Rehabilitation hospitals need a stationary gait rehabilitation robot: two powered leg orthoses that walk an adult who hangs in a harness and watches a screen. Today therapists move the legs of stroke and spinal patients by hand, and tire long before the patient has had enough steps.

Patients arrive in wheelchairs. Staff put the harness on while they sit, help them up, and train them tilted back at first and more upright as they recover. The next patient may be a head taller, so the legs must adjust quickly. The machine stands indoors and is wiped with disinfectant. The hospital's own technician services it. If power or a drive fails, staff must still get the patient down.

The display is given: 42 inch, 10 kg, with M6 threads on a 200 × 200 mm square. The maker is a small medical-equipment builder with a welding and machining shop. It cannot keep hardened tooling for these numbers, and two fitters build each machine.

| Need | Target or limit |
|---|---|
| Volume | 50 a year |
| Patient | up to 135 kg, 1.50 to 1.80 m tall |
| Hip width | 330 to 400 mm |
| Hip swing | 15° back, 35° forward |
| Knee bend | 0 to 70° |
| Ankle | 15° each way |
| Pace | 30 strides a minute |
| Trunk angle, boarding and training | upright to 30° back |
| Help up from boarding height | 250 mm |
| Upright and down after a mains failure | within 75 s |
| Duty | eight half-hour sessions a day |
| Floor bay, legs swinging, without screen | 2.8 × 1.3 m |
| Ceiling | 3.0 m |
| Mass with screen | 550 kg |
| Supply | 230 V, 3,000 W, one 16 A socket |
| Standards | IEC 60601-1, IEC 80601-2-78 |

---

**1. What the patient asks of the machine**

The harness carries 135 kg, so I design its support for 1,350 N. A stretched leg with its orthosis has a static moment of about 19 kg·m (estimate). I allow 5° more than the asked hip swing and recline. With the hip 40° forward and the trunk 10° back, that is 19 × 9.81 × sin 50° = 143 Nm. At 35° back it is 180 Nm.

At 30 strides a minute the knee straightens by about 42° in a third of a second. That is 126°/s on average and about 200°/s at the peak.

**2. Feet in the air, not on a treadmill**

On a treadmill, a patient tilted back 30° with 1.0 m from hip to sole has his feet 0.5 m ahead and 0.13 m above the belt. So the patient hangs clear of the floor, and sensors under heel and forefoot report the load on the sole.

**3. Lift the whole head**

A rope hoist would draw the patient's hips away from the orthoses' hip axes, and the legs would need a second lift. Instead, one head carries harness, backrest and legs, and rises 300 mm on a column.

- The lift carries about 260 kg of machine (estimate) and 135 kg of patient, or 3.9 kN; its actuator gives 10 kN.
- Tilting needs about 10 kN (estimate). A 16 kN actuator acts on an arm of at least 136 mm, which gives over 2.1 kNm.
- Four blocks on two size 20 rails guide the column. They stand 320 mm apart, so 2 kNm of overturning puts 2,000 / 0.32 / 2 = 3.1 kN on each.
- Two 101.6 × 50.8 × 6.35 mm S235 masts take that moment at 2,000,000 / 72,000 = 28 MPa, measured through their lowest screw holes.
- The overhead tube is 304 stainless, 38.1 × 4.76 mm. With all the load on the front strap, its two legs see 675 N × 566 mm / 3,710 mm³ = 103 MPa, about a fifth of the steel's tensile strength.

The base runners leave about 960 mm clear between their feet, so the floor under the patient is open for a wheelchair.

**4. Hip and knee drives that lie flat**

A 400 W servo is 120 mm long. In line with even a 30 mm reducer it would stand out 150 mm before bearings and cover. Laid along the limb, with a ball screw and crank, the hip drive closes within 147 mm of its plate. A plain lead screw would lose much of the torque to friction and wear under 1.8 million strides a year.

- 1.27 Nm × 1.4 (belt) × 2π / 5 mm, less losses, gives 1,920 N.
- The 80 mm hip crank keeps an arm of at least 66 mm: 127 Nm rated, 190 Nm peak.
- The 60 mm knee crank keeps 44 mm: 85 Nm rated, 110 Nm peak.
- Top speeds are 180°/s and 240°/s. Both turn the motor at about 4,220 rpm, under its 4,500 limit.

The crank sits between a 6061 plate and a cheek, each with a 6004 bearing, so the screw's push is carried on both sides. The 7075 crank is shrunk over two keys. The 42CrMo4 shaft's flange is screwed and dowelled to the limb's link. A torque arm leads the screw's reaction into a guide rod, so the load cell reads thrust only. Hardened pins stop the crank about 2° past each end of its range.

**5. A smaller drive at the ankle**

A 100 W servo, a 2:1 belt and a 50:1 strain-wave unit give 0.32 × 100 = 32 Nm before losses, rated at 21 Nm. That presses the forefoot sensor, 135 mm ahead, with about 155 N.

**6. Fitting the next patient**

- Body proportions put both thigh and shank at about 370 to 440 mm. The thigh adjusts from 340 to 460 mm in 10 mm steps. A 6 mm pin carries the leg, and a lever takes up the play.
- The shank slides on two 15.875 mm rods from 300 to 460 mm. A lever clamps one rod by friction.
- One right-and-left-hand screw moves both hips together, with 298 to 448 mm between the pads.
- Rows of holes and slots in the cuff arms place each cuff.
- Hook-and-loop holds the head pad on the back pad's cover, and staff move it by hand: its middle sits from 605 to 745 mm above the hips. Fixed at 745 mm, its middle would lie 40 mm above the crown of a 1.50 m patient, which is at about 705.

**7. Stopping, and getting down**

Below 10° of recline a backward stride would bring the heel into the casing. A steel sector on the tilt shaft covers a sensor from 10° on; without that signal the leg drives stay off. Longer head plates must carry the hips further forward, until a long leg with hip back and knee bent clears casing, column and the sockets in front with the head upright; only then may the sector cover the sensor from upright on. The reach has to be worked out within the bay's spare 330 mm, and tilt, masts and base for the added load.

Two palm buttons and the switch edges under the footplates open the safety relay. Spring-applied brakes then hold 186 Nm at the hip and 124 Nm at the knee. At full recline the hip brake's margin is thin: 186 against 180 Nm. The hip motors need brakes half as strong again, for 279 Nm; whether they fit under the cover has to be checked.

After a mains failure a 24 V battery runs both actuators: 300 / 8 + 35 / 1.8 = 57 s. If a drive fails, a hand crank reaches each actuator through a plugged hole: 75 turns for the lift, 48 for the tilt. A guarded button frees the leg brakes.

**8. Cables and supply**

Mains stays in the base, where a 3,000 VA isolating transformer feeds both supplies. Drives and controller share one earthed plate behind the masts. Looms rise inside the column with slack for the tilt, leave through 35 mm holes and run down behind the links. A bow behind the calf feeds the shank's adjustment.

**9. The screen stands apart**

On the head, a 10 kg display 2 m ahead of the tilt axis would add about 200 Nm to the tilt and block the wheelchair. It gets its own pole and floor plate, and four M6 screws hold it on its 200 × 200 mm square.

**10. Making fifty**

- Frames are sawn and laser-cut S235, welded. Rail seats are milled after welding, because the heat moves them.
- Drive plates, cheeks and links are milled from 6061, with mirrored pairs where hand matters.
- Covers are 3 mm thermoformed ABS with 3° draft, one simple mould each. One plinth shape and one casing shape serve both sides.
- The hood, footplates and backboard are bent 5052.
- Actuators, rails, servos, ball screws, reducers, buckles and electrical modules are bought.

**Assembly**

1. Weld the base; weld the mast and mill its seats; bolt the mast on with eight M12 screws.
2. Fit rails, electrical plate and battery; hang the column on its blocks and pin in the lift actuator.
3. Fit the tilt shaft and tilt actuator; set the recline sensor; lay the looms; close column, plinth and casing.
4. Fit head plates, cross bars, hood and overhead tube, then the pelvis beam with its width screw and carriages.
5. Build the drives on the bench, then the joints, and hang the legs on the carriages.
6. Plug in the looms, zero the joints, fit covers, cuffs, backrest and harness.

For service, each leg cover comes off with four or five M4 screws. A lower column shell comes off after its half of the casing.

**Check against the brief**

| Target | Verdict |
|---|---|
| 50 a year | Met by the chosen processes; fitting time to be tested |
| 135 kg | Lift, tilt and overhead tube hold by the workings above; full load path to be tested |
| 1.50 to 1.80 m | Met: thigh 340 to 460, shank 300 to 460 mm; the head pad moves down by 140 mm, from 745 to 605 mm above the hips. Its comfort is to be tested with short patients |
| Hip width | Met: 298 to 448 mm |
| Hip, knee, ankle travel | Met for each joint alone: 20° back and 40° forward; 0 to 80°; 20° each way. Missed together: with the hip right back and the knee fully bent, a long leg's foot meets the column |
| 30 strides a minute | Speed met: knee 240°/s against about 200; loaded walking to be tested |
| Upright to 30° back | Position met, 0 to 35°; strides below 10° missed |
| 250 mm help up | Met up to 816 mm from hip to ankle: 300 mm. Legs left straight at 880 mm, for 1.80 m, leave only about 236 mm with the head upright. They are empty while the patient sits, so staff first slide the shanks up to 360 mm: 440 + 360 = 800 mm leaves the full 300. They fit them once the patient is up |
| 75 s | Met for the travel alone: 57 s; freeing a leg that stopped in a backward stride, before the head comes upright, is to be tested |
| Duty | Open: the hip motors' heating has to be worked out first (see the trade-offs), then tested |
| Bay 2.8 × 1.3 m | Met: about 2.47 × 1.12 m with a leg stretched out |
| 3.0 m ceiling | Met: 2.69 m, raised and fully reclined |
| 550 kg | Open: the estimate is 470 kg, but a sum by pieces may reach about 510, and 330 mm more of both head plates adds about 30; to be weighed |
| 230 V, 3,000 W | Supplies give 2,600 W at most; the draw with losses is to be tested. Full output within 3,000 W asks for 87% efficiency through transformer and supplies together; below that, the motor supply's output must be limited |
| Quick leg adjustment | Lengths and hip width are set without tools; the time is to be tested. Open at the cuffs: resetting one takes up to two keys and eight screws, so their arms need hand-worked clamps |
| Wiping with disinfectant | Missed at the pads, harness, cuffs and straps: their leather and fabric soak it up. They need sealed covers or coated webbing, and fastenings that wipe clean; the ABS shells are to be tested for stress cracks |
| Standards | To be tested |

**Trade-offs I accept**

- The heaviest stretched leg exceeds the hip motor's rated 127 Nm, so it can be lifted only briefly. This one stays open: reclined training lifts the leg at every stride, so the root-mean-square torque at 30° back has to be worked out before release. Above 127 Nm, the hip motors must be larger.
- The pelvis cannot shift sideways as it does in free walking.
- There is no winch. A patient whose legs bear no weight comes with the ward's hoist.
- With the head upright and fully down, legs over about 816 mm from hip to ankle reach the floor. The switch edges stop the movement, and 10° of recline clears it while the feet are level.

**Next**

The model that follows doesn't have these changes yet. The first two hold up its release, because a leg could be hurt.

1. Settle the hips' reach and what carries it.
2. Work out the hip motors' torque at 30° back, then choose the motors and their brakes.
3. Give the cuff arms hand-worked clamps, and make pads, harness, cuffs and straps fit for wiping.

design.py (build123d, millimetres) builds the pieces and their assembly, and ends with product, the parts list, where each made piece names the folder of its shop programs. Its other words: bodies: what moves as one, the first standing still; joins: how the copies of a body hold; joints: a tree, each at 0 in the pose drawn; stops: copies that meet at the end of a range; loops: pins that close a linkage; couples: gears, screws, belts and cables; cables: drawn only; order: each copy with the way it comes from, and how far; show: about six seconds of the product at work; carries: the load of its use; yearly: how many are made in a year; spec: the ratings, loads, sizes and flows of such a product; drives: what moves each axis; tools: tool points with their payload. Part 1 of 5:

FILE: design.py
"""Stationary gait rehabilitation robot: two powered leg orthoses on a head that lifts and tilts, and a screen on a stand.

Links are drawn in side view: x forward, y up, z outboard from the patient's middle plane.
"""
import math
from collections import defaultdict
from contextlib import contextmanager

from build123d import *


# ---- Pose
RECLINE = 10
POSE = {1: (-6, 31, 13), -1: (19, 29, -3)}  # right, left: hip flexion, knee flexion, toes up
THIGH, THIGH_RANGE = 400, (340, 460)
SHANK, SHANK_RANGE = 395, (300, 460)
HIP_RANGE, KNEE_RANGE, ANKLE_RANGE = (-20, 40), (0, 80), (-20, 20)
LIFT, WIDTH_RANGE = 300, (-40, 35)
TILT_RANGE = (0, 35)  # upright to strap in and stand; an interlock allows strides only from RECLINE on; fully reclined with the lift down, the hips are no higher than in walking

# ---- Stock and standards
WALL, DRAFT, BLEND, SEAM = 3, 3, 7, 0.5  # thermoformed ABS
THIN, SHEET, HEAVY, PLATE, SLAB = 1.9, 3.04, 4.76, 6.35, 9.53
LEAD_IN = 0.5
PITCH = {3: 0.5, 4: 0.7, 5: 0.8, 6: 1, 8: 1.25, 10: 1.5, 12: 1.75, 14: 2, 16: 2}
CLEAR = {3: 3.4, 4: 4.5, 5: 5.5, 6: 6.6, 8: 9, 10: 11, 12: 13.5, 14: 17, 16: 18}
CAP_HEAD = {3: (5.5, 2.5), 4: (7, 3), 5: (8.5, 4), 6: (10, 5), 8: (13, 6), 10: (16, 8), 12: (18, 10), 14: (21, 12)}  # ISO 4762: across, key
BUTTON_HEAD = {4: (7.6, 2.5), 5: (9.5, 3), 6: (10.5, 4), 8: (14, 5)}  # ISO 7380: across, key
WASHER = {5: (5.3, 10, 1), 8: (8.4, 16, 1.6), 12: (13, 24, 2.5), 14: (15, 28, 2.5)}  # ISO 7089: bore, outside, thickness
NYLOC = {4: (7, 3.2, 6.6, 5), 5: (8, 4.7, 7.5, 6.2), 6: (10, 5.2, 9.4, 7)}  # ISO 10511: across flats, their height, collar, whole height
FRONT, BACK, UP, DOWN, OUT, IN = (1, 0, 0), (-1, 0, 0), (0, 1, 0), (0, -1, 0), (0, 0, 1), (0, 0, -1)
RAIL_W, RAIL_H, RAIL_PITCH, RAIL_SEAT = 20, 17.5, 60, 9  # size 20 profile rail
BLOCK_L, BLOCK_W, BLOCK_H, BLOCK_THREAD = 77.5, 44, 30, 6
BLOCK_HOLES = [(a, b) for a in (-18, 18) for b in (-16, 16)]  # along and across the rail
SHIM_BORE, SHIM_D, SHIM_T = 10.1, 16, 0.5  # DIN 988; the thickness is picked at assembly

# ---- Base and mast, from the floor under the tilt axis
TILT_X, TILT_Y = -650, 1625
TUBE, TUBE_WALL, BASE_BOTTOM = 76.2, 4, 45
BASE_MID, BASE_TOP = BASE_BOTTOM + TUBE / 2, BASE_BOTTOM + TUBE
RUNNER_L, RUNNER_X, RUNNER_Z, FOOT_X = 1900, 300, 520, 890
PAD_T = 15.875
SHELL_X, POST_X = -205, 205  # middle of the casing, and its posts from there
POST, POST_L, POST_FACE, TAPPED_WALL = 31.75, 560, 337, 5  # the column's side panels pass the welded posts at 19
PLINTH_SCREWS, CASING_SCREWS = (180, 400), (510, 650)
SHELL_SPACER, CASING_SPACER = 52, 35
UPRIGHT_D, UPRIGHT_Z, UPRIGHT_BOTTOM = 101.6, 190, 700
MAST_W, MAST_Z, MAST_L = 50.8, 100, 975
SLIDE_T, RAIL_PLATE_T, RAIL_EDGE, TOOLING_HOLE = 12.7, 15.88, 1.5, 6.6
MAST_FACE = -UPRIGHT_D / 2 - SLAB - BLOCK_H  # the rails' seats
MAST_X = MAST_FACE + RAIL_EDGE - RAIL_PLATE_T - UPRIGHT_D / 2
MAST_HEEL, MAST_TOE, MAST_FOOT_T, BED_W = -230, -55, RAIL_PLATE_T, 88.9
MAST_BOLTS = [(x, z) for x in (MAST_HEEL, MAST_TOE) for z in (-22, 22)]
BED_TOP = BASE_TOP + PAD_T
MAST_BOTTOM = BED_TOP + MAST_FOOT_T
POD_X = 148
CROSS_X = (SHELL_X - POST_X, MAST_HEEL, 0, POD_X)
LIFT_RAIL_L, LIFT_RAIL_Y, LIFT_BLOCKS = 760, 730, (725, 1045)
LUG_H, LUG_GAP, CLEVIS_D = 28, 25, 12
RAMS = {"Lift": (470, LIFT), "Tilt": (498, 95)}  # linear actuators: eye to eye when shut, and the stroke between their limit switches
LIFT_REACH, CLEVIS_PLAY = sum(RAMS["Lift"]), 0.6
HAND_DRIVE, HAND_KEY, HAND_HOLE = 90, 8, 11  # each gearbox's hexagon socket from the rear eye, its key, and the way to it from the left
HAND_CRANK_D, HAND_CRANK_L, HAND_CRANK_THROW, HAND_CRANK_Z = 10, 300, 80, 70
CRANK_CLIPS, CRANK_CLIP_H, CRANK_CLIP_T = (130, 330), 14, 0.6
LIFT_PIN = BASE_TOP + LUG_H
BRIDGE_H = 50.8
BRIDGE_Y = LIFT_PIN + LIFT_REACH + LUG_H + BRIDGE_H / 2
TILT_PIN = BRIDGE_Y + BRIDGE_H / 2 + LUG_H
PILLOW_H, PILLOW_HOLES, PILLOW_FOOT = 54, 146, 20  # UCP209-28
UPRIGHT_TOP = TILT_Y - PILLOW_H - PAD_T
STAY_L, STAY_Y = 360, 850
COLUMN_SCREW_X, COLUMN_SCREWS, STAY_SCREW_X = -30, (800, 1230, 1320, 1500), -360
SHAFT_D, SHAFT_BORE, SHAFT_END, CROSS_PIN, CROSS_PIN_Z = 44.45, 44.6, 355, 15.97, 334
LEVER, LEVER_UPRIGHT, LEVER_FORK = 160, -45, 62
SECTOR_R, SECTOR_Z, SECTOR_SPAN = 100, 120, (RECLINE, TILT_RANGE[1] + 5)  # the reclines at which the sector covers its sensor
PROBE_D, PROBE_L, PROBE_GAP, PROBE_NUT, PROBE_TAB_Y = 12, 60, 2, 4, 1495
PANEL_W, PANEL_Y = 360, (170, 925)  # the welded stays pass its edges at 16
PANEL_SCREWS = (182, 600, 910)
MODULES = {  # width, height, depth, places on the electrical plate
    "Servo drive": (34, 110, 80, [(side * z, 825) for side in (1, -1) for z in (160, 116, 72)]),
    "Safety relay": (45, 100, 110, [(0, 825)]),
    "Edge relay": (23, 100, 110, [(37, 825)]),
    "Diode block": (23, 100, 60, [(-37, 825)]),
    "Controller": (150, 110, 60, [(103, 680)]),
    "Actuator driver": (80, 110, 50, [(-17, 680)]),
    "Contactor": (55, 100, 100, [(-149, 680), (-89, 680)]),
    "Motor supply": (127, 278, 84, [(116, 425)]),
    "Capacitor buffer": (127, 50, 110, [(116, 231)]),
    "Logic supply": (86, 157, 43, [(0, 512)]),
    "Backup unit": (50, 110, 110, [(-75, 512)]),
    "Brake chopper": (45, 100, 70, [(-135, 512)]),
    "Mains inlet": (60, 100, 60, []),  # on the rear cross tube
    "Battery": (100, 160, 135, []),  # on its tray
    "Transformer": (230, 210, 120, [(-65, 298)]),
}
BATTERY_X, BATTERY_Z, BATTERY_TRAY = -300, 243, (106, 200)
EAR, EAR_T = 7, 4

# ---- White shells
PLINTH_L, PLINTH_Y = 305, (132, 480)  # half length
CASING_L, CASING_Y, CASING_HEM = 332, (432, 750), 468  # below the hem its rim turns in toward the plinth
CASING_MOUTH, VENT_D, VENT_X, VENT_Z = 300, 7, (-260, -145, 145, 260), 285  # the mouth leaves the column 7 all round
CASING_RECESS, CASING_RECESS_Y = (35, 150, 8), 578  # span, width, depth
POD = [(-115, 127), (115, 127), (115, 500), (-115, 500)]
POD_H, POD_R, POD_SCREWS, POD_SOCKETS, SOCKET_D = 42, 28, [(1, 0.2), (1, 0.8), (3, 0.2), (3, 0.8)], [(-32, 390), (32, 390)], 30
COLUMN = [(-495, -990), (85, -990), (85, -190), (-60, 190), (-185, 80), (-495, -430)]  # from the tilt axis
CHIN = [(-100, -790), (200, -440), (200, 0), (165, 115), (70, 190), (-60, 190), (-100, 150)]
COLUMN_BOTTOM, COLUMN_SEAM, COLUMN_R, COLUMN_BEVEL = -890, -365, 20, 50
LEDGES, LEDGE_Z = [[(0, -960), (85, -960), (85, -500), (0, -500)], [(-40, -720), *CHIN[1:4], (-40, 115)]], 222  # the steps at the foot of the bevels
LEDGE_SHIFT, LEDGE_RISE = (-22, 7), 38
CHIN_RIB, CHIN_RIB_Z = [(60, -545), (190, -545), (190, -420), (60, -420)], 45  # it ends a finger's width above the casing with the lift down
SIDE_PANEL = [(-465, -860), (-385, -860), (-385, -494), (-465, -470)]
COLUMN_Z = UPRIGHT_Z + TUBE / 2 + SHELL_SPACER + WALL
HEAD = [(-395, -280), (259, -280), (312, 312), (-235, 300)]  # from the tilt axis
HEAD_IN, HEAD_Z, HEAD_R = 290, 470, 40
HEAD_OUT = HEAD_IN + SLAB
HEAD_SCREWS = [(edge, part) for edge in (0, 2, 3) for part in (0.2, 0.8)]
HEAD_NOTCH, HEAD_NOTCH_Z = [(35, -360), (400, -360), (400, -266), (35, -266)], 400  # the step along the lower front edge
BADGE_D, BADGE_DEPTH = 230, 22
HUB_D, HUB_SPIGOT = 76, 70

# ---- Head frame, backrest and pelvis carrier, from the hip axis
PIVOT = (-594, 385)
HOOD_FRONT, HOOD_BOTTOM, HOOD_TOP, HOOD_R, HOOD_LIP_R, FINGER_GAP = -309, 110, 660, 20, 3, 25
HOOD_START = (PIVOT[0] + CHIN[1][0] + WALL + FINGER_GAP, HOOD_BOTTOM)
HOOD = [HOOD_FRONT - HOOD_START[0] - HOOD_LIP_R - THIN, (90, HOOD_LIP_R), HOOD_TOP - HOOD_BOTTOM - HOOD_LIP_R - HOOD_R - 2 * THIN, (90, HOOD_R), 300]
BAR_T, BAR_H, BAR_Y, BAR_BOLTS, BAR_SETBACK = 38.1, 152.4, (266, 546), 55, 9
BAR_X = HOOD_FRONT - THIN - BAR_T / 2
TOP_BAR_T, TOP_BAR_H, TOP_BAR_X, TOP_BAR_BOLTS, HOOD_SCREW_Z = 63.5, 101.6, -440, 30, 100
TOP_BAR_Y = HOOD_TOP - THIN - TOP_BAR_H / 2
BOW_D, BOW_WALL, BOW_R, BOW_Z, BOW_BOLT = 38.1, HEAVY, 80, 200, 8.5
BOW_TIP = (145, 1140)
BOW = [(TOP_BAR_X, 560, BOW_Z), (TOP_BAR_X, 900, BOW_Z), (10, 1150, BOW_Z), (*BOW_TIP, 70)]
BOARD_FRONT, BOARD_W, BOARD_START, BOARD_R = -180, 310, (-320, 37), 10  # the pad's face lies 104 behind the hip axis, as an adult's back does
BACKBOARD = [BOARD_FRONT - BOARD_START[0] - BOARD_R - PLATE, (90, BOARD_R), 710]
BRACKET_Z, BRACKET_FLANGE, BRACKET_R, BRACKET_Y, BRACKET_SCREWS = 100, 40, 4, (318, 582), (330, 570)
BRACKET_DEPTH = BOARD_FRONT - PLATE - HOOD_FRONT
BRACKET = [BRACKET_FLANGE, (90, BRACKET_R), BRACKET_DEPTH - 2 * (BRACKET_R + SHEET), (-90, BRACKET_R), BRACKET_FLANGE]
BRACKET_START, BRACKET_HOLE = (-BRACKET_FLANGE - BRACKET_R - SHEET / 2, 0), 30
BACK_PAD, BACK_PAD_Y, HEAD_PAD, HEAD_PAD_Y = (300, 660, 76), 450, (290, 170, 63.5), 745
HEAD_LOOP, HEAD_LOOP_Y, TAPE_T = (240, 230), 645, 2  # hook-and-loop, on which the head pad's middle sits anywhere from 605 to 745
WEBBING, STRAP_W, STRAP_X, SLOT_Y = 2, 50, (68, 126), 1095
BELT_T, BELT_R, BELT_Z, BELT_Y, BELT_SIDE = 4, 78, 168, (78, 243), 136
BELT_H, BELT_BACK = BELT_Y[1] - BELT_Y[0], BELT_Z - BELT_R - BELT_T
BELT, BELT_START = [(90, BELT_R), BELT_SIDE, (90, BELT_R), 2 * BELT_BACK, (90, BELT_R), BELT_SIDE, (90, BELT_R)], (BELT_BACK, 0)  # its ends lap by 85 on a girth of 850
TONGUE, TONGUE_START = [(90, BELT_R - BELT_T), 2 * BELT_BACK, (90, BELT_R - BELT_T), 110], (0, -BELT_R)  # it still bridges them on a girth of 1,300
BELT_FRONT = BOARD_FRONT + BACK_PAD[2] + 2 * (BELT_R + BELT_T) + BELT_SIDE
STRAP_LEAN, STRAP_RAKE, STRAP_R, SHOULDER_R, STRAP_FOOT, RISER_SLANT = 19, 3, 4, 60, 85, 55
HOOK_BAR, HOOK_R, TAIL = 28, 2, 60  # a hook's two bars from its middle, their radius, and the free end by which a strap is drawn tight
TAIL_START, ROUND_BAR = (-TAIL, HOOK_R), (-180, HOOK_R)
FOLD = 140  # the overhead straps' tails are folded away in three; let out, they bring the hooks down to a seated patient
FOLDED_TAIL, FOLDED_START = [FOLD - 10, ROUND_BAR, FOLD - 10, (180, HOOK_R), FOLD], (-FOLD, 5 * HOOK_R + 2 * WEBBING)
SEWN_EYE = [ROUND_BAR, 10, (-45, 3), 2, (45, 3), 30]  # turned back and bar-tacked
TIE_AT, TIE_R, TIE_BOLT_Z = (-83, 212, BELT_Z + 2 * WEBBING + HOOK_R), 15, 70  # the hooks that tie the belt to the backboard
BEAM_H, BEAM_D, BEAM_WALL, BEAM_Y = 177.8, 38.1, 9.525, 224
BEAM_FLOOR = HOOD_FRONT + BEAM_WALL
BEAM_SCREWS = [(y, z) for y in (-22, 22) for z in (-240, 0, 240)]
WIDTH_RAIL_L, WIDTH_RAIL_Y, SPINDLE_H, NUT_L, NUT_HOLES = 656, 52, 17, 40, 17
END_T, END_D = 12.7, 50.8
END_SCREWS = [(BEAM_WALL / 2, y) for y in (-45, 45)] + [(28, y * (BEAM_H - BEAM_WALL) / 2) for y in (-1, 1)]
CARRIAGE_W, CARRIAGE_Y = 95.25, (58, 302)
CARRIAGE_X = BEAM_FLOOR + BLOCK_H
ARM_T, ARM_Y, ARM_END, ARM_BOLTS = 31.75, 98, 20, 20  # hip beam
ARM_SCREWS = [(x, ARM_Y + y) for x in (-215, -70) for y in (-22, 22)]
PAD_PLATE = [(-45, -45), (90, -45), (90, 60), (20, 134), (-45, 134)]
PAD_SCREWS = [(-30, 115), (5, 115)]
HIP_PAD, HIP_PAD_AT = (120, 100, 41), (26, 8)
STOP_BOX, STOP_Y, STOP_Z, STOP_HOLES, STOP_SCREWS = 100, 305, 425, 30, (272, 298)
RELEASE_Y, RELEASE_Z, RELEASE_D, RELEASE_L, RELEASE_NUT = 420, -250, 22, 30, 5  # the button that frees the hip and knee brakes

# ---- Legs: planes from the middle
LINK_OUT, PLATE_IN, PLATE_T, GAP = 266, 268, 15, 64
PLATE_OUT = PLATE_IN + PLATE_T
DRIVE_Z, CHEEK_IN = PLATE_OUT + GAP / 2, PLATE_OUT + GAP
CHEEK_OUT = CHEEK_IN + PLATE_T
ARM_Z = PLATE_IN - ARM_T / 2
BEAM_END = ARM_Z + CARRIAGE_W / 2 + WIDTH_RANGE[1]

# ---- Pivots of hip, knee and ankle
JOURNAL, BEARING_D, BEARING_W, BEARING_SEAT, FLOATING_SEAT = 20, 42, 12, 41.97, 42.01  # 6004 in P7 and H7
FLANGE_D, FLANGE_T, FLANGE_BOLTS = 50, 10, 18
OVERSIZE, KEYED_BORE, SHRUNK_BORE = 0.01, 20.03, 19.98  # journals are ground to k5; a crank goes on at 120 C
PIN_SEAT, PIN_SLIP, DOWEL_SEAT, DOWEL_SLIP = 9.97, 10.03, 5.97, 6.03
KEY, KEY_L, ANKLE_KEY_L, KEY_FLOOR, KEY_TOP = 6, 50, 22, 6.5, 12.8  # DIN 6885
SHAFT_TIP, CUP_H = 368, 6
CRANK_T, CRANK_HUB, CRANK_HUB_L, FORK, FORK_DEPTH, PIN_D = 28, 22, 56, 14.2, 33, 10
PILLAR_D, PILLAR_SEAT = 15, 2
BUSH_D, BUSH_L, BUSH_FLANGE = 14, 10, 2
WIDTH_PLAY = 0.2
WIDTH_SHOULDER = BEAM_END - BUSH_FLANGE - SHIM_T - WIDTH_PLAY / 2
BOARD_SIZE, BOARD_HOLES, BOARD_LIFT = (62, 36, 1.6), 27, 15
CABLE_HOLE, CLIP_H = 32, 20  # a motor's plug passes the bare hole
COVER_R = 12
HIP = dict(
    crank=80, middle=90, swing=30, trunnion=(-140, 76), hand=1, board=0, stop=(45, 32), cable=(-124, 10), slit=0, clip=(-78, -14, 90), crest=430,
    outline=[(64, -12), (64, 150), (-248, 150), (-248, 45), (-197, -36), (-65, -42), (22, -42)],
    cheek=[(55, -9), (53, 35), (-135, 140), (-168, 138), (-160, 65), (-52, -37), (15, -37)],
    pillars=[(-42, -26), (38, -8), (-150, 125)],
    pockets=[[(-181, -30), (-53, -39), (-53, 10), (-62, 52), (-230, 52)], [(-52, 38), (44, 38), (44, 142), (-52, 142)], [(-124, 60), (-84, 60), (-84, 142), (-124, 142)], [(-200, 60), (-164, 60), (-164, 130), (-200, 130)]],
    window=[(-62, 15), (-35, 55), (-112, 98), (-112, 58)],
    screws=[(0, 0.25), (0, 0.75), (1, 0.8), (3, 0.5), (5, 0.5)])
KNEE = dict(
    crank=60, middle=180, swing=40, trunnion=(-50, 140), hand=-1, board=90, stop=(40, 36), cable=(-54, 96), slit=-45, clip=(-68, 170, 90), crest=416,
    outline=[(60, -15), (60, 242), (-56, 242), (-88, 208), (-88, -25), (-62, -60), (25, -52)],
    cheek=[(49, -18), (44, 55), (0, 234), (-24, 234), (-70, 140), (-36, -20), (-19, -50), (18, -45)],
    pillars=[(36, -14), (34, 30), (-12, 220)],
    pockets=[[(-72, -25), (-34, -25), (-34, 54), (45, 54), (45, 155), (-30, 155), (-30, 118), (-82, 118), (-82, 55), (-72, 40)], [(-70, 158), (-44, 158), (-44, 218), (-70, 218)]],
    window=[(-28, 50), (12, 62), (-14, 185), (-34, 125)],
    screws=[(0, 0.48), (0, 0.62), (3, 0.15), (3, 0.85)])

# ---- Screw actuator: z along the screw from the trunnions, x toward the motor
BELT_CENTRES, PULLEY_D, PINION_D, PULLEY_Z, PULLEY_W, BELT_W, BELT_BACKING = 64.7, 43.4, 30.7, 42, 19, 15, 2  # HTD 250-5M on 28 and 20 teeth
TAKE_UP = 4  # each motor slides this far to tension its belt
BARREL, BARREL_Z, BARREL_BORE, BARREL_WAIST = (56, 59.6), (-12, 31), 40, 34
BARREL_SCREWS = [(x, y) for x in (-22, 22) for y in (-24, 24)]
NUT_JOURNAL, NUT_BEARING_D, BARREL_SEAT = 25, 47, 46.97  # 6005 in P7
NUT_SEAT = BARREL_Z[1] - 2 * BEARING_W
BALL_NUT_D, BALL_NUT_Z, SCREW_D, SCREW_L = 28, (-33, 2), 16, 128
NUT_FLANGE_D, NUT_FLANGE_T, NUT_BOLTS = 48, 10, 19  # round flange with counterbores for M4
SLEEVE_MOUTH = BALL_NUT_Z[0] + NUT_FLANGE_T
EYE_L, CELL_L = 43, 16
CELL_Z = EYE_L + SHIM_T
SPIGOT_D, SPIGOT_FLATS = 13, 11  # the screw's end, in the torque arm
GUIDE_D, GUIDE_L, GUIDE_SEAT, GUIDE_DEPTH, GUIDE_BUSH_D = 8, 130, 7.97, 16, 10
GUIDE_R, GUIDE_ANGLE = 30, 132  # 2.3 Nm on the screw is 77 N on the rod
TRUNNION_IN = 18.5
MOUNT_T, NUT_FLOOR, MOTOR_FLANGE = 9.5, 5.5, 8
BIG_MOTOR = dict(square=60, length=120, pilot=50, circle=70, screw=5, shaft=14, reach=30)
SMALL_MOTOR = dict(square=40, length=68, pilot=30, circle=46, screw=4, shaft=8, reach=25)
MOTOR_KEY, MOTOR_KEY_L, MOTOR_KEY_FLOOR, MOTOR_KEY_TOP, SHAFT_FLAT = 5, 16, 4, 9.3, 0.5  # DIN 6885 on the 14 shaft; the ankle's shafts have flats
MOTOR_KEY_Z, PLUG_SEAT = PULLEY_Z + PULLEY_W / 2 - BARREL_Z[1], 0.8

# ---- Thigh, shank and foot
THIGH_W, THIGH_T, THIGH_L, SLIDE_PLAY = 50, 24.8, 285, 0.2
THIGH_PLUG = (66, -34)  # a sunk screw closes the thread for the weight that calibrates the load cell
SLEEVE_W, SLEEVE_Y, SLEEVE_IN, SLEEVE_STOP = 86, (160, 240), 228, 190
SLEEVE_MID = sum(SLEEVE_Y) / 2
SLEEVE_HEEL, THIGH_CLAMP = 262, (220, 257.5)  # at every length the bar bears 42 or more to each side of its clamp: 126 Nm at 3 kN
THIGH_STEPS = range(THIGH_RANGE[0], THIGH_RANGE[1] + 1, 10)
INDEX_Y, INDEX_Z, INDEX_D, INDEX_STROKE, INDEX_THREAD, INDEX_BODY = 190, 247, 6, 6, 17, 15  # the plunger that carries the leg
LEVER_STUD = 25
SLEEVE_SCREWS = [(x, y) for x in (-34, 34) for y in (170, 230)]
TICK = 0.4  # the thigh's scale is read at the knee plate's upper edge
THIGH_TICKS = [[(x, KNEE["outline"][1][1] - length, -TICK) for x in (15 if length % 20 else 10, 22)] for length in THIGH_STEPS]
KNEE_T, CLAMP_W, CLAMP_Y, CLAMP_DISC = 30, 124, (-225, -150), (-32, -181, 54)
CLAMP_MID = sum(CLAMP_Y) / 2
CLAMP_COVER, CLAMP_COVER_AT, CLAMP_COVER_SCREWS = (40, 50), (41, -176), [(x, y) for x in (-14, 14) for y in (-18, 18)]
ROD_D, ROD_BORE, ROD_SEAT, ROD_X, ROD_Z, ROD_FOOT = 15.875, 15.97, 16, 42, LINK_OUT - KNEE_T / 2, 50
ROD_L = SHANK_RANGE[1] + CLAMP_Y[1] - ROD_FOOT
TAB_T, TAB_AT, TAB_HOLES = 10, (-100, -165), 30
ANKLE_BLOCK_Y, ANKLE_BLOCK_SCREWS = (36, SHANK_RANGE[0] + CLAMP_Y[0]), [(-15, 57), (15, 57)]
CUFF_T, CUFF_X, CUFF_TIP, CUFF_SCREW_Y = 4, 10, 24, 22
CUFF_PITCH, CUFF_STANDOFF, CUFF_LAP, PADDING = 10, 20, 80, 10
CUFF_SCREWS = [(CUFF_X + x, y) for x in (-CUFF_PITCH, CUFF_PITCH) for y in (-CUFF_SCREW_Y, CUFF_SCREW_Y)]
CUFF_SEATS = CUFF_SCREWS + [(CUFF_X - 3 * CUFF_PITCH, y) for y in (-CUFF_SCREW_Y, CUFF_SCREW_Y)]  # the third pair sets a cuff 20 further back
FLAP_SEWN, FLAP_FREE = 30, 70
CUFFS = {"Thigh": (85, 52, 160, 160), "Calf": (70, 40, 180, -170)}  # radius as set, outboard corners, height, middle
CUFF_ARM_T, CUFF_ARM_R, CUFF_SLOT_W, SLOT_WASHER_T = 7.94, 12, 8, 3
CUFF_ARMS = {  # width, middle, least and most radius, reach from the link, sideways slot; for thighs of 122 to 202 and calves of 92 to 152
    "Thigh": (76, SLEEVE_MID, (75, 115), 124, 48),
    "Calf": (70, CLAMP_MID, (60, 90), 104, 36),
}
ANKLE = [(68, -45), (68, 90), (-100, 90), (-132, 32), (-55, -86), (30, -92)]
ANKLE_EAR = [(-30, 50), (-112, 138), (-136, 112), (-132, 32), (-100, -17)]
ANKLE_PLATE = [(68, -45), (68, 90), (-66, 88), (-112, 138), (-136, 112), (-132, 32), (-55, -86), (30, -92)]
ANKLE_CREST, ANKLE_R, ANKLE_SCREWS = 418, 16, [(0, 0.2), (0, 0.8), (4, 0.5), (5, 0.7)]
ANKLE_PANEL, ANKLE_FRAME = (46, 96), 6
ANKLE_CHEEK = [(54, -48), (54, 52), (-40, 62), (-92, 97), (-124, 62), (-108, 25), (-30, -56)]
ANKLE_PILLARS, ANKLE_CABLE, ANKLE_SLIT = [(42, 38), (40, -36), (-52, -16)], (-97, 38), -20
ANKLE_CENTRES, ANKLE_MOTOR_ANGLE, ANKLE_PULLEYS, ANKLE_PULLEY_W, ANKLE_BELT_W = 106.5, 145, (27.5, 56.2), 12, 9  # HTD 350-5M on 18 and 36 teeth
ANKLE_PULLEY_Z = CHEEK_IN + 13
GEAR_D, GEAR_L, GEAR_PILOT, GEAR_BOLTS, GEAR_FACE, OUTPUT_BOLTS, OUTPUT_PILOT, INPUT_D = 80, 30, 50, 35, 309, 21, 32, 10  # size 17 strain wave unit
ANKLE_KEY_Z, ANKLE_LOCK_Z, ANKLE_FLANGE, ANKLE_STOP, SHIM = 296, 289, 6, 42, 2
STIRRUP_T, SOLE, TRAY_W, TRAY_X, TRAY_WALL, TREAD_T, BEND_R = 20, -105, 134, (-72, 200), 55, 5, 6
TRAY_Z = LINK_OUT - STIRRUP_T - TRAY_W / 2
TRAY = [TRAY_WALL, (90, BEND_R), TRAY_W - 2 * (BEND_R + HEAVY), (90, BEND_R), TRAY_WALL]
TRAY_START = (-SOLE - BEND_R - TRAY_WALL, -TRAY_W / 2)
TRAY_SCREWS = [(-42, -78), (-24, -62), (32, -78)]
SOLE_SENSORS, SENSOR_D = (-35, 135), 30
FOOT_STRAPS = {"Foot strap": (4, -72, -36, 76), "Toe strap": (115, -81, 14, 54)}  # screw, lean, height as drawn tight over a shoe
FOOT_STRAP_R = TRAY_W / 2 - HEAVY
FOOT_STRAP_W, FOOT_STRAP_START, INSTEP_R, FOOT_BUCKLE_BAR = 25, (-12, -FOOT_STRAP_R), 40, 16
HEEL_AT, HEEL_H, HEEL_R, HEEL_START = (-15, -72), 44, 24, (0, -FOOT_STRAP_R)
HEEL_CUP = [36, (90, HEEL_R), 2 * (FOOT_STRAP_R - THIN - HEEL_R), (90, HEEL_R), 36]
EDGE_W, EDGE_H, EDGE_Z = 20, 14, 45  # switch edges under each footplate

# ---- Screen stand: z up, the screen faces -y
STAND_AT, STAND_TURN, STAND_FOOT, STAND_FEET = (1373, 704), -38, 20, [(x, y) for x in (-270, 270) for y in (-230, 190)]
POLE_D, POLE_L = 101.6, 1830
SCREEN, SCREEN_Z, VESA = (975, 45, 525), 1722, 200  # VESA 200 x 200, M6
SHELF_Z, SHELF_PADS = 1045, [(x, y) for x in (-120, 120) for y in (-140, -70)]
POLE_WALL, BEZEL = 2, 32
RIB = 2.2

# ---- Patterns and sizes that several pieces share
POCKET, RELIEF, CUSHION_R, HIDE, STOP_BUSH_D, PLUG, TERMINAL = 11, 3, 12, 1, 12, 12, 8
POD_BOLTS = [(-45, 165), (45, 165)]
COLUMN_FIXINGS = {"cap": [(COLUMN_SCREW_X, y) for y in COLUMN_SCREWS[2:]], "shell": [*((COLUMN_SCREW_X, y) for y in COLUMN_SCREWS[:2]), (STAY_SCREW_X, STAY_Y)]}
PISTON, INSERT_LOCK, WHEEL_LOCK = (70, 100), 24, 12
FRAME_BOLTS = [(BAR_X - BAR_SETBACK, y + end * BAR_BOLTS) for y in BAR_Y for end in (-1, 1)] + [(TOP_BAR_X, TOP_BAR_Y + end * TOP_BAR_BOLTS) for end in (-1, 1)]
HOOD_HOLES = {8: [(BEAM_Y + y, z) for y, z in BEAM_SCREWS], 6: [(y, side * (BRACKET_Z + BRACKET_HOLE)) for y in BRACKET_SCREWS for side in (-1, 1)]}
BOW_PATH = BOW + [(x, y, -z) for x, y, z in BOW[::-1]]
STRAP_START = (STRAP_FOOT, -BELT_Z - WEBBING)
CINCH_Y, CINCH_START = [sum(BELT_Y) / 2 + y for y in (-40, 40)], (50, -BELT_Z - 2 * WEBBING)
CINCH_R, CINCH_REACH, BUCKLE_X = BELT_R + BELT_T + WEBBING, BELT_BACK - HOOK_BAR, BELT_FRONT + 2 * WEBBING + HOOK_R
CINCH_STRAP = [BELT_FRONT - BELT_T - BELT_R - CINCH_START[0], (90, CINCH_R), CINCH_REACH, ROUND_BAR, CINCH_REACH, (-60, CINCH_R + WEBBING + 2 * HOOK_R)]  # each draws in by 130 and lets out by 100
LOOP_Y, LOOP_Z, LOOP_R, LOOP_DROP, LOOP_PAD_W = 28, 60, 75, 4, 70
LOOP_SEAT = 2 * (BELT_R - LOOP_R) + BELT_SIDE + BELT_T - WEBBING
LEG_LOOP = [TAIL, ROUND_BAR, LOOP_DROP, (90, LOOP_R), LOOP_SEAT, (90, LOOP_R), 154]
LOOP_PAD, LOOP_PAD_START = [(90, LOOP_R - PADDING), LOOP_SEAT, (90, LOOP_R - PADDING)], (LOOP_DROP, HOOK_R + WEBBING)
HOOK_TABS = {
    "Loop tab": [36, ROUND_BAR, CINCH_Y[0] + STRAP_W / 2 - LOOP_Y - HOOK_BAR, (-180, HOOK_R + WEBBING), STRAP_W + 2, (-25, 3), 2, (25, 3), 30],  # a bar-tacked ring that slides on the lower cinch strap
    "Tie tab": [97, *SEWN_EYE],
}
TIE_REACH = TIE_AT[0] - HOOK_BAR - BOARD_FRONT + PLATE
PELVIS_STRAP = [TAIL, ROUND_BAR, TIE_REACH - TIE_R, (90, TIE_R), 2 * (BELT_Z + WEBBING - TIE_R), (90, TIE_R), TIE_REACH - TIE_R, ROUND_BAR, TAIL]
CARRIAGE_SCREWS = [(BEAM_Y + y + b, a) for y in (-WIDTH_RAIL_Y, WIDTH_RAIL_Y) for a, b in BLOCK_HOLES] + [(BEAM_Y + y, 0) for y in (-NUT_HOLES, NUT_HOLES)]
STOP_FIXINGS = [(STOP_Z + z, STOP_Y) for z in (-STOP_HOLES, STOP_HOLES)]
HIP_KEY, KNEE_KEY = HIP["middle"] - sum(HIP_RANGE) / 2, KNEE["middle"] + sum(KNEE_RANGE) / 2  # each crank's angle on its link
JOURNAL_END = CHEEK_IN + BEARING_W - 2
SLEEVE_THREAD = (PULLEY_Z + PULLEY_W - 1, PULLEY_Z + PULLEY_W + 8)
HIP_BOSS, HIP_BOSS_Z = [(-134, -33), (-34, -33), (-44, 14), (-124, 14)], (86, 138)
GEAR_RACE = (321, 330)
ANKLE_POCKETS = [[(-119, 32), (-85, -22), (-52, 22), (-52, 72), (-84, 98), (-119, 92)], [(-46, -73), (22, -76), (30, -54), (-46, -54)], [(-46, 68), (28, 68), (28, 52), (48, 52), (48, 85), (-46, 85)], [(29, -24), (48, -24), (48, 26), (29, 26)], [(-47, 0), (-28, 0), (-22, 27), (22, 27), (22, 46), (-47, 46)]]
SCREW_LEAD, WIDTH_LEAD = 5, 4
FLANGE_SCREWS = {STIRRUP_T: "Cap screw M6x12", THIGH_T: "Cap screw M6x16", KNEE_T: "Cap screw M6x20"}

# ---- Cable ways
LOOM_EXIT, LOOM_HOLE, LOOM_D, STOP_HOLE, STOP_HOLE_D = (-50, 60), (-343, 200), 35, (380, 200), 13
BIG_LEAD, SMALL_LEAD = 10, 8  # the motors' hybrid cables, with power cores of 1.5 and 0.5 mm2
MOTOR_BOW, FOOT_BOW = (-98, 100, 170), (-115, 70, 110)  # behind the calf, from the ankle's axis
BOARD_PLUGS, PLUG_AT, EARTH_STUD, INLET_Z = 10, (-800, 18, -215), (-170, 490), -190
INLET_SCREWS = [INLET_Z + end * (MODULES["Mains inlet"][1] / 2 + EAR) for end in (-1, 1)]
BATTERY_SCREWS = [(0, end * (MODULES["Battery"][1] / 2 + EAR)) for end in (-1, 1)]


# ---- Features
def at(x, y, z, way=OUT, x_way=None):
    """A place whose z axis points along way."""
    return Plane((x, y, z), x_dir=x_way, z_dir=way).location


def polar(radius, angle):
    return radius * math.cos(math.radians(angle)), radius * math.sin(math.radians(angle))


def circle_of(radius, count=4, first=45):
    return [polar(radius, first + 360 * k / count) for k in range(count)]


def outward(a, b):
    return Vector(b[1] - a[1], a[0] - b[0]).normalized()


def on_edges(outline, spots, z, proud=0):
    """Places that look out of an outline's edges; a spot is an edge's number and a fraction of its length."""
    places = []
    for edge, part in spots:
        a, b = outline[edge], outline[(edge + 1) % len(outline)]
        places.append(at(*(Vector(*a, z) * (1 - part) + Vector(*b, z) * part + outward(a, b) * proud), outward(a, b)))
    return places


def rail_holes(length):
    count = int(length // RAIL_PITCH) + 1
    return [(k - (count - 1) / 2) * RAIL_PITCH for k in range(count)]


def spun(points):
    return Solid.revolve(Face(Wire.make_polygon([(r, 0, z) for r, z in points])), 360, Axis.Z)


class Round(BasePartObject):
    """A stepped round along z from start; each step is a diameter and the z where it ends. Outer corners get the lead-in."""

    def __init__(self, start, *steps, lead=0, mode=Mode.ADD):
        points, sizes = [(0, start)], [0, *(d for d, _ in steps), 0]
        for k, (d, end) in enumerate(steps):
            r = d / 2
            points += [(r - lead, start), (r, start + lead)] if lead and d - sizes[k] > 2 * lead else [(r, start)]
            points += [(r, end - lead), (r - lead, end)] if lead and d - sizes[k + 2] > 2 * lead else [(r, end)]
            start = end
        super().__init__(spun([*points, (0, start)]), mode=mode)


class Bore(BasePartObject):
    """A flat-bottomed or through hole down from each place; lead chamfers its mouth."""

    def __init__(self, d, depth, lead=0):
        mouth = [(d / 2 + lead, 0), (d / 2, -lead)] if lead else [(d / 2, 0)]
        super().__init__(spun([(0, 0), *mouth, (d / 2, -depth), (0, -depth)]), mode=Mode.SUBTRACT)


class BlindThread(BasePartObject):
    """A tapped hole whose drill goes three pitches deeper."""

    def __init__(self, d, depth):
        core, floor = round(d - PITCH[d] + 0.01, 1) / 2, depth + 3 * PITCH[d]
        super().__init__(spun([(0, 0), (d / 2, 0), (d / 2, -depth), (core, -depth), (core, -floor), (0, -floor - 0.6 * core)]), mode=Mode.SUBTRACT)


class SunkHole(BasePartObject):
    """A clearance hole with a counterbore that takes a cap screw's head flush."""

    def __init__(self, d, depth):
        head, shank = CAP_HEAD[d][0] / 2 + 0.5, CLEAR[d] / 2
        super().__init__(spun([(0, 0), (head, 0), (head, -d), (shank, -d), (shank, -depth), (0, -depth)]), mode=Mode.SUBTRACT)


class Block(BasePartObject):
    """A box between limits; a single number is a size about zero."""

    def __init__(self, x, y, z, mode=Mode.ADD):
        spans = [(-v / 2, v / 2) if isinstance(v, (int, float)) else v for v in (x, y, z)]
        super().__init__(Solid.make_box(*(b - a for a, b in spans), Plane(origin=tuple(a for a, _ in spans))), mode=mode)


class Outline(BaseSketchObject):
    """A polygon with rounded corners."""

    def __init__(self, corners, radius, mode=Mode.ADD):
        face = Face(Wire.make_polygon(corners))
        super().__init__(face.fillet_2d(radius, face.vertices()), mode=mode)


class Strip(BasePartObject):
    """Bent sheet, wide along y. It sets out along x; a run is a flat's length or a bend's angle (up is positive) and inner radius."""

    def __init__(self, runs, thick, width, start=(0, 0)):
        here, heading, under, over = Vector(*start), 0, [], []
        for run in runs:
            up = Vector(0, 1).rotate(Axis.Z, heading)
            for edges, point in ((under, here), (over, here + up * thick)):
                if isinstance(run, tuple):
                    centre = here + up * (run[1] + thick if run[0] > 0 else -run[1])
                    edges.append(Edge.make_three_point_arc(point, *(centre + (point - centre).rotate(Axis.Z, run[0] * k) for k in (0.5, 1))))
                else:
                    edges.append(Edge.make_line(point, point + Vector(run, 0).rotate(Axis.Z, heading)))
            here, heading = under[-1] @ 1, heading + (run[0] if isinstance(run, tuple) else 0)
        ends = [Edge.make_line(under[0] @ 0, over[0] @ 0), Edge.make_line(here, over[-1] @ 1)]
        section = Plane.XZ.offset(width / 2) * Face(Wire([*under, *over, *ends]))
        super().__init__(Solid.extrude(section, (0, width, 0)))


def pan(outline, height, radius, inset, foot=0, facets=(), draft=DRAFT):
    """The drafted, rounded body of a formed shell that fits over outline at z = 0; inset = WALL gives its inside."""
    with BuildPart() as part:
        Block(4000, 4000, (-foot - 2 * radius, height - radius))
        for a, b in zip(outline, outline[1:] + outline[:1]):
            split(bisect_by=Plane((*a, 0), z_dir=outward(a, b) + Vector(0, 0, math.tan(math.radians(draft)))).offset(WALL - radius), keep=Keep.BOTTOM)
        for facet in facets:
            split(bisect_by=facet.offset(-radius), keep=Keep.BOTTOM)
        offset(amount=radius - inset)
        split(bisect_by=Plane.XY.offset(SEAM - foot - 4 * inset))
    return part.part


def dent(plane, span, width, depth, inset, corner=None):
    """A recess with sides at 45 degrees, span longer than it is wide; its ends are round unless a corner radius is given."""
    with BuildPart() as part:
        for z in (1, -depth - inset):
            across = width + 2 * z + 2 * math.sqrt(2) * inset
            with BuildSketch(plane.offset(z)):
                if corner:
                    RectangleRounded(span + across, across, corner + (across - width) / 2)
                else:
                    SlotCenterToCenter(span, across) if span else Circle(across / 2)
        loft(ruled=True)
        fillet(part.faces().sort_by(Axis(plane.origin, plane.z_dir))[0].edges(), BLEND + inset)
    return part.part


def recess(plane, span, width, depth, inset, corner=None):
    add(dent(plane, span, width, depth, inset, corner), mode=Mode.SUBTRACT)
    fillet(edges(Select.NEW), BLEND - inset)


def hollow(form):
    add(form(0))
    add(form(WALL), mode=Mode.SUBTRACT)


def box_tube(w, h, length, wall=TUBE_WALL):
    """Rectangular tube along z, about its middle."""
    with BuildPart() as part:
        with BuildSketch():
            RectangleRounded(w, h, 2 * wall)
            RectangleRounded(w - 2 * wall, h - 2 * wall, wall, mode=Mode.SUBTRACT)
        extrude(amount=length / 2, both=True)
    return part.part


def left_hand(right):
    with BuildPart() as part:
        mirror(right, about=Plane.XY)
    return part.part


# ---- Base and column frame
def make_base_runner():
    with BuildPart() as part:
        add(box_tube(TUBE, TUBE, RUNNER_L))
        with Locations([at(0, -TUBE / 2, z, DOWN) for z in (-FOOT_X, FOOT_X)]):
            Bore(CLEAR[16], TUBE_WALL)
    return part.part


def make_base_cross_tube():
    with BuildPart() as part:
        add(box_tube(TUBE, TUBE, 2 * RUNNER_Z - TUBE))
        with Locations(at(0, -TUBE / 2, 0, DOWN)):
            Bore(CLEAR[6], TUBE_WALL)  # vent
    return part.part


def make_rear_cross_tube():
    with BuildPart() as part:
        add(make_base_cross_tube())
        with Locations(at(0, TUBE / 2, INLET_Z, UP), [at(-TUBE / 2, 0, z, BACK) for z in (*INLET_SCREWS, *CRANK_CLIPS)]):
            Bore(4, TUBE_WALL)
    return part.part


def make_foot_pad():
    with BuildPart() as part:
        Block(70, 50.8, (0, PAD_T))
        Hole(16 / 2)
    return part.part


def make_battery_tray():
    with BuildPart() as part:
        with BuildSketch():
            RectangleRounded(*BATTERY_TRAY, 8)
        extrude(amount=HEAVY)
        with Locations(BATTERY_SCREWS):
            Hole(4 / 2)
    return part.part


def make_mast_bed():
    """Bridges two cross tubes, which take the mast's overturning moment as a couple."""
    with BuildPart() as part:
        Block((MAST_HEEL - 25, 25), BED_W, (0, PAD_T))
        with Locations(MAST_BOLTS):
            Hole(12 / 2)
    return part.part


def make_mast_foot():
    with BuildPart() as part:
        Block((MAST_HEEL - 22, MAST_TOE + 22), 2 * MAST_Z + BED_W, (0, MAST_FOOT_T))
        fillet(part.edges().filter_by(Axis.Z), 12)
        with Locations([(x, side * MAST_Z + z) for x, z in MAST_BOLTS for side in (-1, 1)]):
            Hole(CLEAR[12] / 2)
    return part.part


def make_mast():
    with BuildPart() as part:
        with Locations((0, 0, MAST_BOTTOM + MAST_L / 2)):
            add(box_tube(UPRIGHT_D, MAST_W, MAST_L, PLATE))
        with Locations([at(-UPRIGHT_D / 2, 0, y, BACK) for y in PANEL_SCREWS]):
            Bore(6, PLATE)
    return part.part


def make_rail_plate():
    """Ties the masts together. Both rails' seats, their reference edges and their threads are cut after welding."""
    seat, edge, half = RAIL_PLATE_T - RAIL_EDGE, MAST_Z - RAIL_W / 2, MAST_Z + RAIL_W
    with BuildPart() as part:
        with BuildSketch():
            RectangleRounded(2 * half, LIFT_RAIL_L + 20, 8)
            with GridLocations(0, LIFT_RAIL_L / 2 - 20, 1, 2):
                RectangleRounded(130, 300, 30, mode=Mode.SUBTRACT)
        extrude(amount=RAIL_PLATE_T)
        with PolarLocations(0, 2):
            Block((edge, half), 2 * LIFT_RAIL_L, (seat, RAIL_PLATE_T), mode=Mode.SUBTRACT)
        with Locations([(x, y, seat) for x in (-MAST_Z, MAST_Z) for y in rail_holes(LIFT_RAIL_L)]):
            BlindThread(5, 9)
        with GridLocations(100, LIFT_RAIL_L / 2 - 20, 2, 3):
            Hole(TOOLING_HOLE / 2)
    return part.part


def make_casing_post():
    with BuildPart() as part:
        with Locations((0, 0, BASE_TOP + POST_L / 2)):
            add(box_tube(POST, POST, POST_L, TAPPED_WALL))
        with Locations([at(POST / 2, 0, y, FRONT) for y in PLINTH_SCREWS + CASING_SCREWS]):
            Bore(5, TAPPED_WALL)
        with Locations(at(POST / 2, 0, LIFT_PIN + HAND_DRIVE, FRONT)):
            Bore(HAND_HOLE, POST)  # guides the hand crank
    return part.part


def make_lug():
    with BuildPart() as part:
        with BuildSketch():
            Polygon((-28, -LUG_H), (28, -LUG_H), (16, 18), (-16, 18), align=None)
            fillet(vertices().group_by(Axis.Y)[-1], 12)
            Circle(CLEVIS_D / 2, mode=Mode.SUBTRACT)
        extrude(amount=SLAB / 2, both=True)
    return part.part


def headed_pin(d, grip, groove, clip):
    """Its head bears on z = 0; an E-clip sits beyond the grip."""
    with BuildPart() as part:
        Round(-grip - 5, (d - 0.04, 0), (d + 3.5, 3), lead=LEAD_IN)
        with BuildSketch(Plane.XY.offset(-grip - 0.2)):
            Circle(d)
            Circle(groove / 2, mode=Mode.SUBTRACT)
        extrude(amount=-clip - 0.05, mode=Mode.SUBTRACT)
    return part.part


def make_clevis_pin():
    return headed_pin(CLEVIS_D, LUG_GAP + 2 * SLAB + CLEVIS_PLAY, 9, 1.1)


def module_screws(name):
    _, height, _, places = MODULES[name]
    return [(x, y + end * (height / 2 + EAR)) for x, y in places for end in (-1, 1)]


def make_electrical_plate():
    with BuildPart() as part:
        Block(PANEL_W, PANEL_Y, (0, HEAVY))
        fillet(part.edges().filter_by(Axis.Z), 8)
        with Locations([(x, y) for x in (-MAST_Z, MAST_Z) for y in PANEL_SCREWS]):
            Hole(CLEAR[6] / 2)
        with Locations(EARTH_STUD, [spot for name in MODULES for spot in module_screws(name)]):
            Hole(4 / 2)
    return part.part


def make_pod_plate():
    with BuildPart() as part:
        with BuildSketch():
            Outline(POD, POD_R - WALL)
            with Locations((0, 330)):
                RectangleRounded(130, 220, 20, mode=Mode.SUBTRACT)
        extrude(amount=-SLAB)
        with Locations(on_edges(POD, POD_SCREWS, -SLAB / 2)):
            BlindThread(4, 10)
        with Locations([(x, y, 0) for x, y in POD_BOLTS]):
            Bore(6, SLAB)
    return part.part


def make_pod_tab():
    with BuildPart() as part:
        Block(140, (BASE_TOP, 190), (-PLATE, 0))
        with Locations(POD_BOLTS):
            Hole(CLEAR[6] / 2)
    return part.part


def tilt_reach(recline):
    """From the tilt actuator's rear eye to its pin on the lever."""
    return Vector(0, TILT_Y - TILT_PIN) + Vector(polar(LEVER, LEVER_UPRIGHT + recline))


def tilt_socket():
    way = tilt_reach(sum(TILT_RANGE) / 2).normalized()
    return way.X * HAND_DRIVE, TILT_PIN + way.Y * HAND_DRIVE


def make_upright():
    socket_x, socket_y = tilt_socket()
    with BuildPart() as part:
        with Locations((0, 0, (UPRIGHT_BOTTOM + UPRIGHT_TOP) / 2)):
            add(box_tube(UPRIGHT_D, TUBE, UPRIGHT_TOP - UPRIGHT_BOTTOM, TAPPED_WALL))
        with Locations([at(COLUMN_SCREW_X, side * TUBE / 2, y, (0, side, 0)) for y in COLUMN_SCREWS for side in (-1, 1)]):
            Bore(5, TAPPED_WALL)
        with Locations(at(socket_x, TUBE / 2, socket_y, UP)):
            Bore(HAND_HOLE + 6, TUBE)  # the hand crank follows the actuator's swing
    return part.part


def make_bridge_tube():
    with BuildPart() as part:
        add(box_tube(TUBE, BRIDGE_H, 2 * UPRIGHT_Z - TUBE))
        with Locations(at(0, -BRIDGE_H / 2, 90, DOWN)):
            Bore(CLEAR[6], TUBE_WALL)  # vent
    return part.part


def make_shell_stay():
    with BuildPart() as part:
        with Locations((0, 0, -UPRIGHT_D / 2 - SLIDE_T - STAY_L / 2)):
            add(box_tube(POST, POST, STAY_L, TAPPED_WALL))
        with Locations(at(POST / 2, 0, STAY_SCREW_X, FRONT)):
            Bore(5, TAPPED_WALL)
    return part.part


def make_slide_plate():
    """The four blocks' seats are milled and drilled once the uprights are welded on."""
    with BuildPart() as part:
        with BuildSketch():
            with Locations((0, sum(LIFT_BLOCKS) / 2)):
                RectangleRounded(480, 410, 10)
                RectangleRounded(260, 220, 30, mode=Mode.SUBTRACT)
        extrude(amount=SLIDE_T)
        with GridLocations(2 * MAST_Z, 0, 2, 1):
            Block(BLOCK_W + 4, (0, TILT_Y), (SLAB, SLIDE_T), mode=Mode.SUBTRACT)
        with Locations([(x + b, y + a) for x in (-MAST_Z, MAST_Z) for y in LIFT_BLOCKS for a, b in BLOCK_HOLES]):
            Hole(CLEAR[5] / 2)
        with Locations([(x, y) for x in (-25, 25) for y in LIFT_BLOCKS]):
            Hole(TOOLING_HOLE / 2)
    return part.part

def make_bearing_pad():
    with BuildPart() as part:
        Block(196, 88.9, (0, PAD_T))
        with GridLocations(PILLOW_HOLES, 0, 2, 1):
            Hole(14 / 2)
    return part.part


def make_tilt_shaft():
    with BuildPart() as part:
        Round(-SHAFT_END, (SHAFT_D, SHAFT_END))
        with Locations([at(0, SHAFT_D, z, UP) for z in (-CROSS_PIN_Z, CROSS_PIN_Z)]):
            Bore(CROSS_PIN, 2 * SHAFT_D)
    return part.part


def forked_arm(length, hub, tip, thick, fork, depth, bore, pin):
    """A lever along x with a forked tip."""
    lean = math.degrees(math.acos((hub - tip) / length))
    (a, b), (c, d) = polar(hub, lean), polar(tip, lean)
    with BuildPart() as part:
        with BuildSketch():
            Circle(hub)
            with Locations((length, 0)):
                Circle(tip)
            Polygon((a, -b), (length + c, -d), (length + c, d), (a, b), align=None)
        extrude(amount=thick / 2, both=True)
        with BuildSketch(Plane.XZ):
            with Locations((length, 0)):
                SlotOverall(2 * depth, fork)
        extrude(amount=hub, both=True, mode=Mode.SUBTRACT)
        with Locations((0, 0, thick / 2)):
            Bore(bore, thick, LEAD_IN)
        with Locations((length, 0, thick / 2)):
            Bore(pin, thick, LEAD_IN)
    return part.part


def make_tilt_lever():
    return forked_arm(LEVER, HUB_D / 2, 18, LUG_GAP + 2 * SLAB, LUG_GAP, LEVER_FORK, SHAFT_BORE, CLEVIS_D)


def make_recline_sector():
    """Its sensor lets the leg drives work only while this steel lies over it."""
    first, middle, last = (polar(SECTOR_R, -90 - angle) for angle in (SECTOR_SPAN[0], sum(SECTOR_SPAN) / 2, SECTOR_SPAN[1]))
    with BuildPart() as part:
        with BuildSketch():
            with BuildLine():
                Polyline(first, (0, 0), last)
                ThreePointArc(last, middle, first)
            make_face()
            Circle(HUB_D / 2)
            Circle(SHAFT_BORE / 2, mode=Mode.SUBTRACT)
        extrude(amount=SLAB / 2, both=True)
    return part.part


def make_sensor_tab():
    """x points to the upright that it is welded to."""
    with BuildPart() as part:
        Block((-20, UPRIGHT_Z - TUBE / 2 - SECTOR_Z), 50, (0, HEAVY))
        fillet(part.edges().filter_by(Axis.Z).group_by(Axis.X)[0], 8)
        with BuildSketch():
            SlotCenterToCenter(10, PROBE_D + 0.5, rotation=90)  # the switching angle is set here
        extrude(amount=HEAVY, mode=Mode.SUBTRACT)
    return part.part


def make_tilt_hub():
    with BuildPart() as part:
        Round(HEAD_IN + 1, (HUB_SPIGOT - 0.5, HEAD_OUT), (HUB_D, SHAFT_END), lead=LEAD_IN)
        with Locations(at(0, 0, HEAD_IN + 1, IN)):
            Bore(SHAFT_BORE, 80, LEAD_IN)
        with Locations(at(0, HUB_D, CROSS_PIN_Z, UP)):
            Bore(CROSS_PIN, 2 * HUB_D)
    return part.part


# ---- White shells
def plinth_form(inset):
    low, high = PLINTH_Y[0] - 50, PLINTH_Y[1] + 50
    return pan([(-PLINTH_L, low), (PLINTH_L, low), (PLINTH_L, high), (-PLINTH_L, high)], POST_FACE + WALL, 25, inset)


def make_plinth_shell():
    with BuildPart() as part:
        hollow(plinth_form)
        Block(1000, PLINTH_Y, 1000, mode=Mode.INTERSECT)
        with Locations([(x, y) for x in (-POST_X, POST_X) for y in PLINTH_SCREWS]):
            Hole(CLEAR[5] / 2)
        with Locations((-POST_X, LIFT_PIN + HAND_DRIVE)):
            Hole(HAND_HOLE / 2)
    return part.part


def casing_hem():
    """The rim's facets at the side and at both ends."""
    side = Plane((0, CASING_HEM, POST_FACE + CASING_SPACER + WALL), x_dir=FRONT, z_dir=(0, -1, 2))
    lean = math.tan(math.radians(DRAFT))
    return [side, *(Plane((end * (CASING_L + WALL), CASING_HEM, 0), x_dir=(lean, 0, -end), z_dir=(2 * end, -1, 2 * lean)) for end in (-1, 1))]


def casing_form(inset):
    low, high, side = CASING_Y[0] - 60, CASING_Y[1] + 58, POST_FACE + CASING_SPACER + WALL
    shoulders = [Plane((end * CASING_MOUTH, CASING_Y[1], 0), z_dir=(end, 1, math.tan(math.radians(DRAFT)))).offset(WALL) for end in (-1, 1)]
    facets = [Plane((0, CASING_Y[1], COLUMN_Z + 14), z_dir=(0, 2, 1)), *shoulders, *casing_hem()]
    with BuildPart() as part:
        add(pan([(-CASING_L, low), (CASING_L, low), (CASING_L, high), (-CASING_L, high)], side, 40, inset, facets=facets))
        recess(Plane((0, CASING_RECESS_Y, side), x_dir=UP, z_dir=OUT), *CASING_RECESS, inset, corner=20)
    return part.part


def make_casing_shell():
    with BuildPart() as part:
        hollow(casing_form)
        Block(1000, CASING_Y, 1000, mode=Mode.INTERSECT)
        with Locations([(x, y) for x in (-POST_X, POST_X) for y in CASING_SCREWS]):
            Hole(CLEAR[5] / 2)
        for facet, spots in zip(casing_hem(), (VENT_X, [VENT_Z], [-VENT_Z])):
            with Locations(facet), Locations([(x, -18) for x in spots]):
                Bore(VENT_D, 2 * WALL)
    return part.part


def column_form(inset):
    def bevel(a, b):
        return Plane(Vector(*a, COLUMN_Z) - outward(a, b) * (COLUMN_BEVEL + 12), z_dir=outward(a, b) * 1.8 + Vector(OUT))

    with BuildPart() as part:
        add(pan(COLUMN, COLUMN_Z, COLUMN_R, inset, facets=[bevel(*COLUMN[1:3])]))
        add(pan(CHIN, COLUMN_Z, COLUMN_R, inset, facets=[bevel(*CHIN[0:2]), bevel(*CHIN[1:3])]))
        for ledge in LEDGES:
            add(pan(ledge, LEDGE_Z, BLEND, inset))
            add(Pos(*LEDGE_SHIFT) * pan(ledge, LEDGE_Z + LEDGE_RISE, BLEND, inset))
        add(pan(CHIN_RIB, CHIN_RIB_Z, COVER_R, inset))
        fillet(part.edges(Select.NEW).filter_by_position(Axis.Z, WALL, COLUMN_Z), BLEND + inset)
    return part.part


def column_tier(tier, low, high):
    hollow(column_form)
    Block(2000, (low, high), 1000, mode=Mode.INTERSECT)
    with Locations([(x, y - TILT_Y) for x, y in COLUMN_FIXINGS[tier]]):
        Hole(CLEAR[5] / 2)


def make_right_column_shell():
    """Once its half of the casing is off, it comes off sideways under the upright head and lays the drives bare."""
    with BuildPart() as part:
        column_tier("shell", COLUMN_BOTTOM, COLUMN_SEAM)
    return part.part


def make_left_column_shell():
    socket_x, socket_y = tilt_socket()
    with BuildPart() as part:
        add(left_hand(make_right_column_shell()))
        with Locations((socket_x, socket_y - TILT_Y)):
            Hole(HAND_HOLE / 2)
    return part.part


def make_right_column_cap():
    with BuildPart() as part:
        column_tier("cap", COLUMN_SEAM + 2 * SEAM, 300)
        Hole(50 / 2)
        with Locations(at(CHIN[1][0] + 10, *LOOM_EXIT, FRONT)):
            Bore(LOOM_D, 20)
    return part.part


def make_left_column_cap():
    return left_hand(make_right_column_cap())


def make_side_panel():
    with BuildPart() as part:
        with BuildSketch():
            Outline(SIDE_PANEL, 8)
        extrude(amount=WALL / 2, both=True)
    return part.part


def head_form(inset):
    height = HEAD_Z - HEAD_OUT
    with BuildPart() as part:
        add(pan(HEAD, height, HEAD_R, inset, SLAB))
        recess(Plane.XY.offset(height), 0, BADGE_D + 60, BADGE_DEPTH, inset)
        add(Pos(0, 0, height) * left_hand(pan(HEAD_NOTCH, HEAD_Z - HEAD_NOTCH_Z, BLEND, -inset, HEAD_R)), mode=Mode.SUBTRACT)
        fillet(part.edges(Select.NEW), BLEND - inset)
    return part.part


def rim_holes(outline, spots, thick):
    with Locations(on_edges(outline, spots, -thick / 2, 2 * WALL)):
        Bore(CLEAR[4], 3 * WALL)


def make_right_head_shell():
    with BuildPart() as part:
        hollow(head_form)
        rim_holes(HEAD, HEAD_SCREWS, SLAB)
    return part.part


def make_left_head_shell():
    return left_hand(make_right_head_shell())


def make_badge():
    with BuildPart() as part:
        Round(0, (BADGE_D, 5))
    return part.part


def pod_form(inset):
    return pan(POD, POD_H, POD_R, inset, SLAB)


def make_pod_shell():
    with BuildPart() as part:
        hollow(pod_form)
        rim_holes(POD, POD_SCREWS, SLAB)
        with Locations(POD_SOCKETS):
            Hole(SOCKET_D / 2 + 0.25)
    return part.part
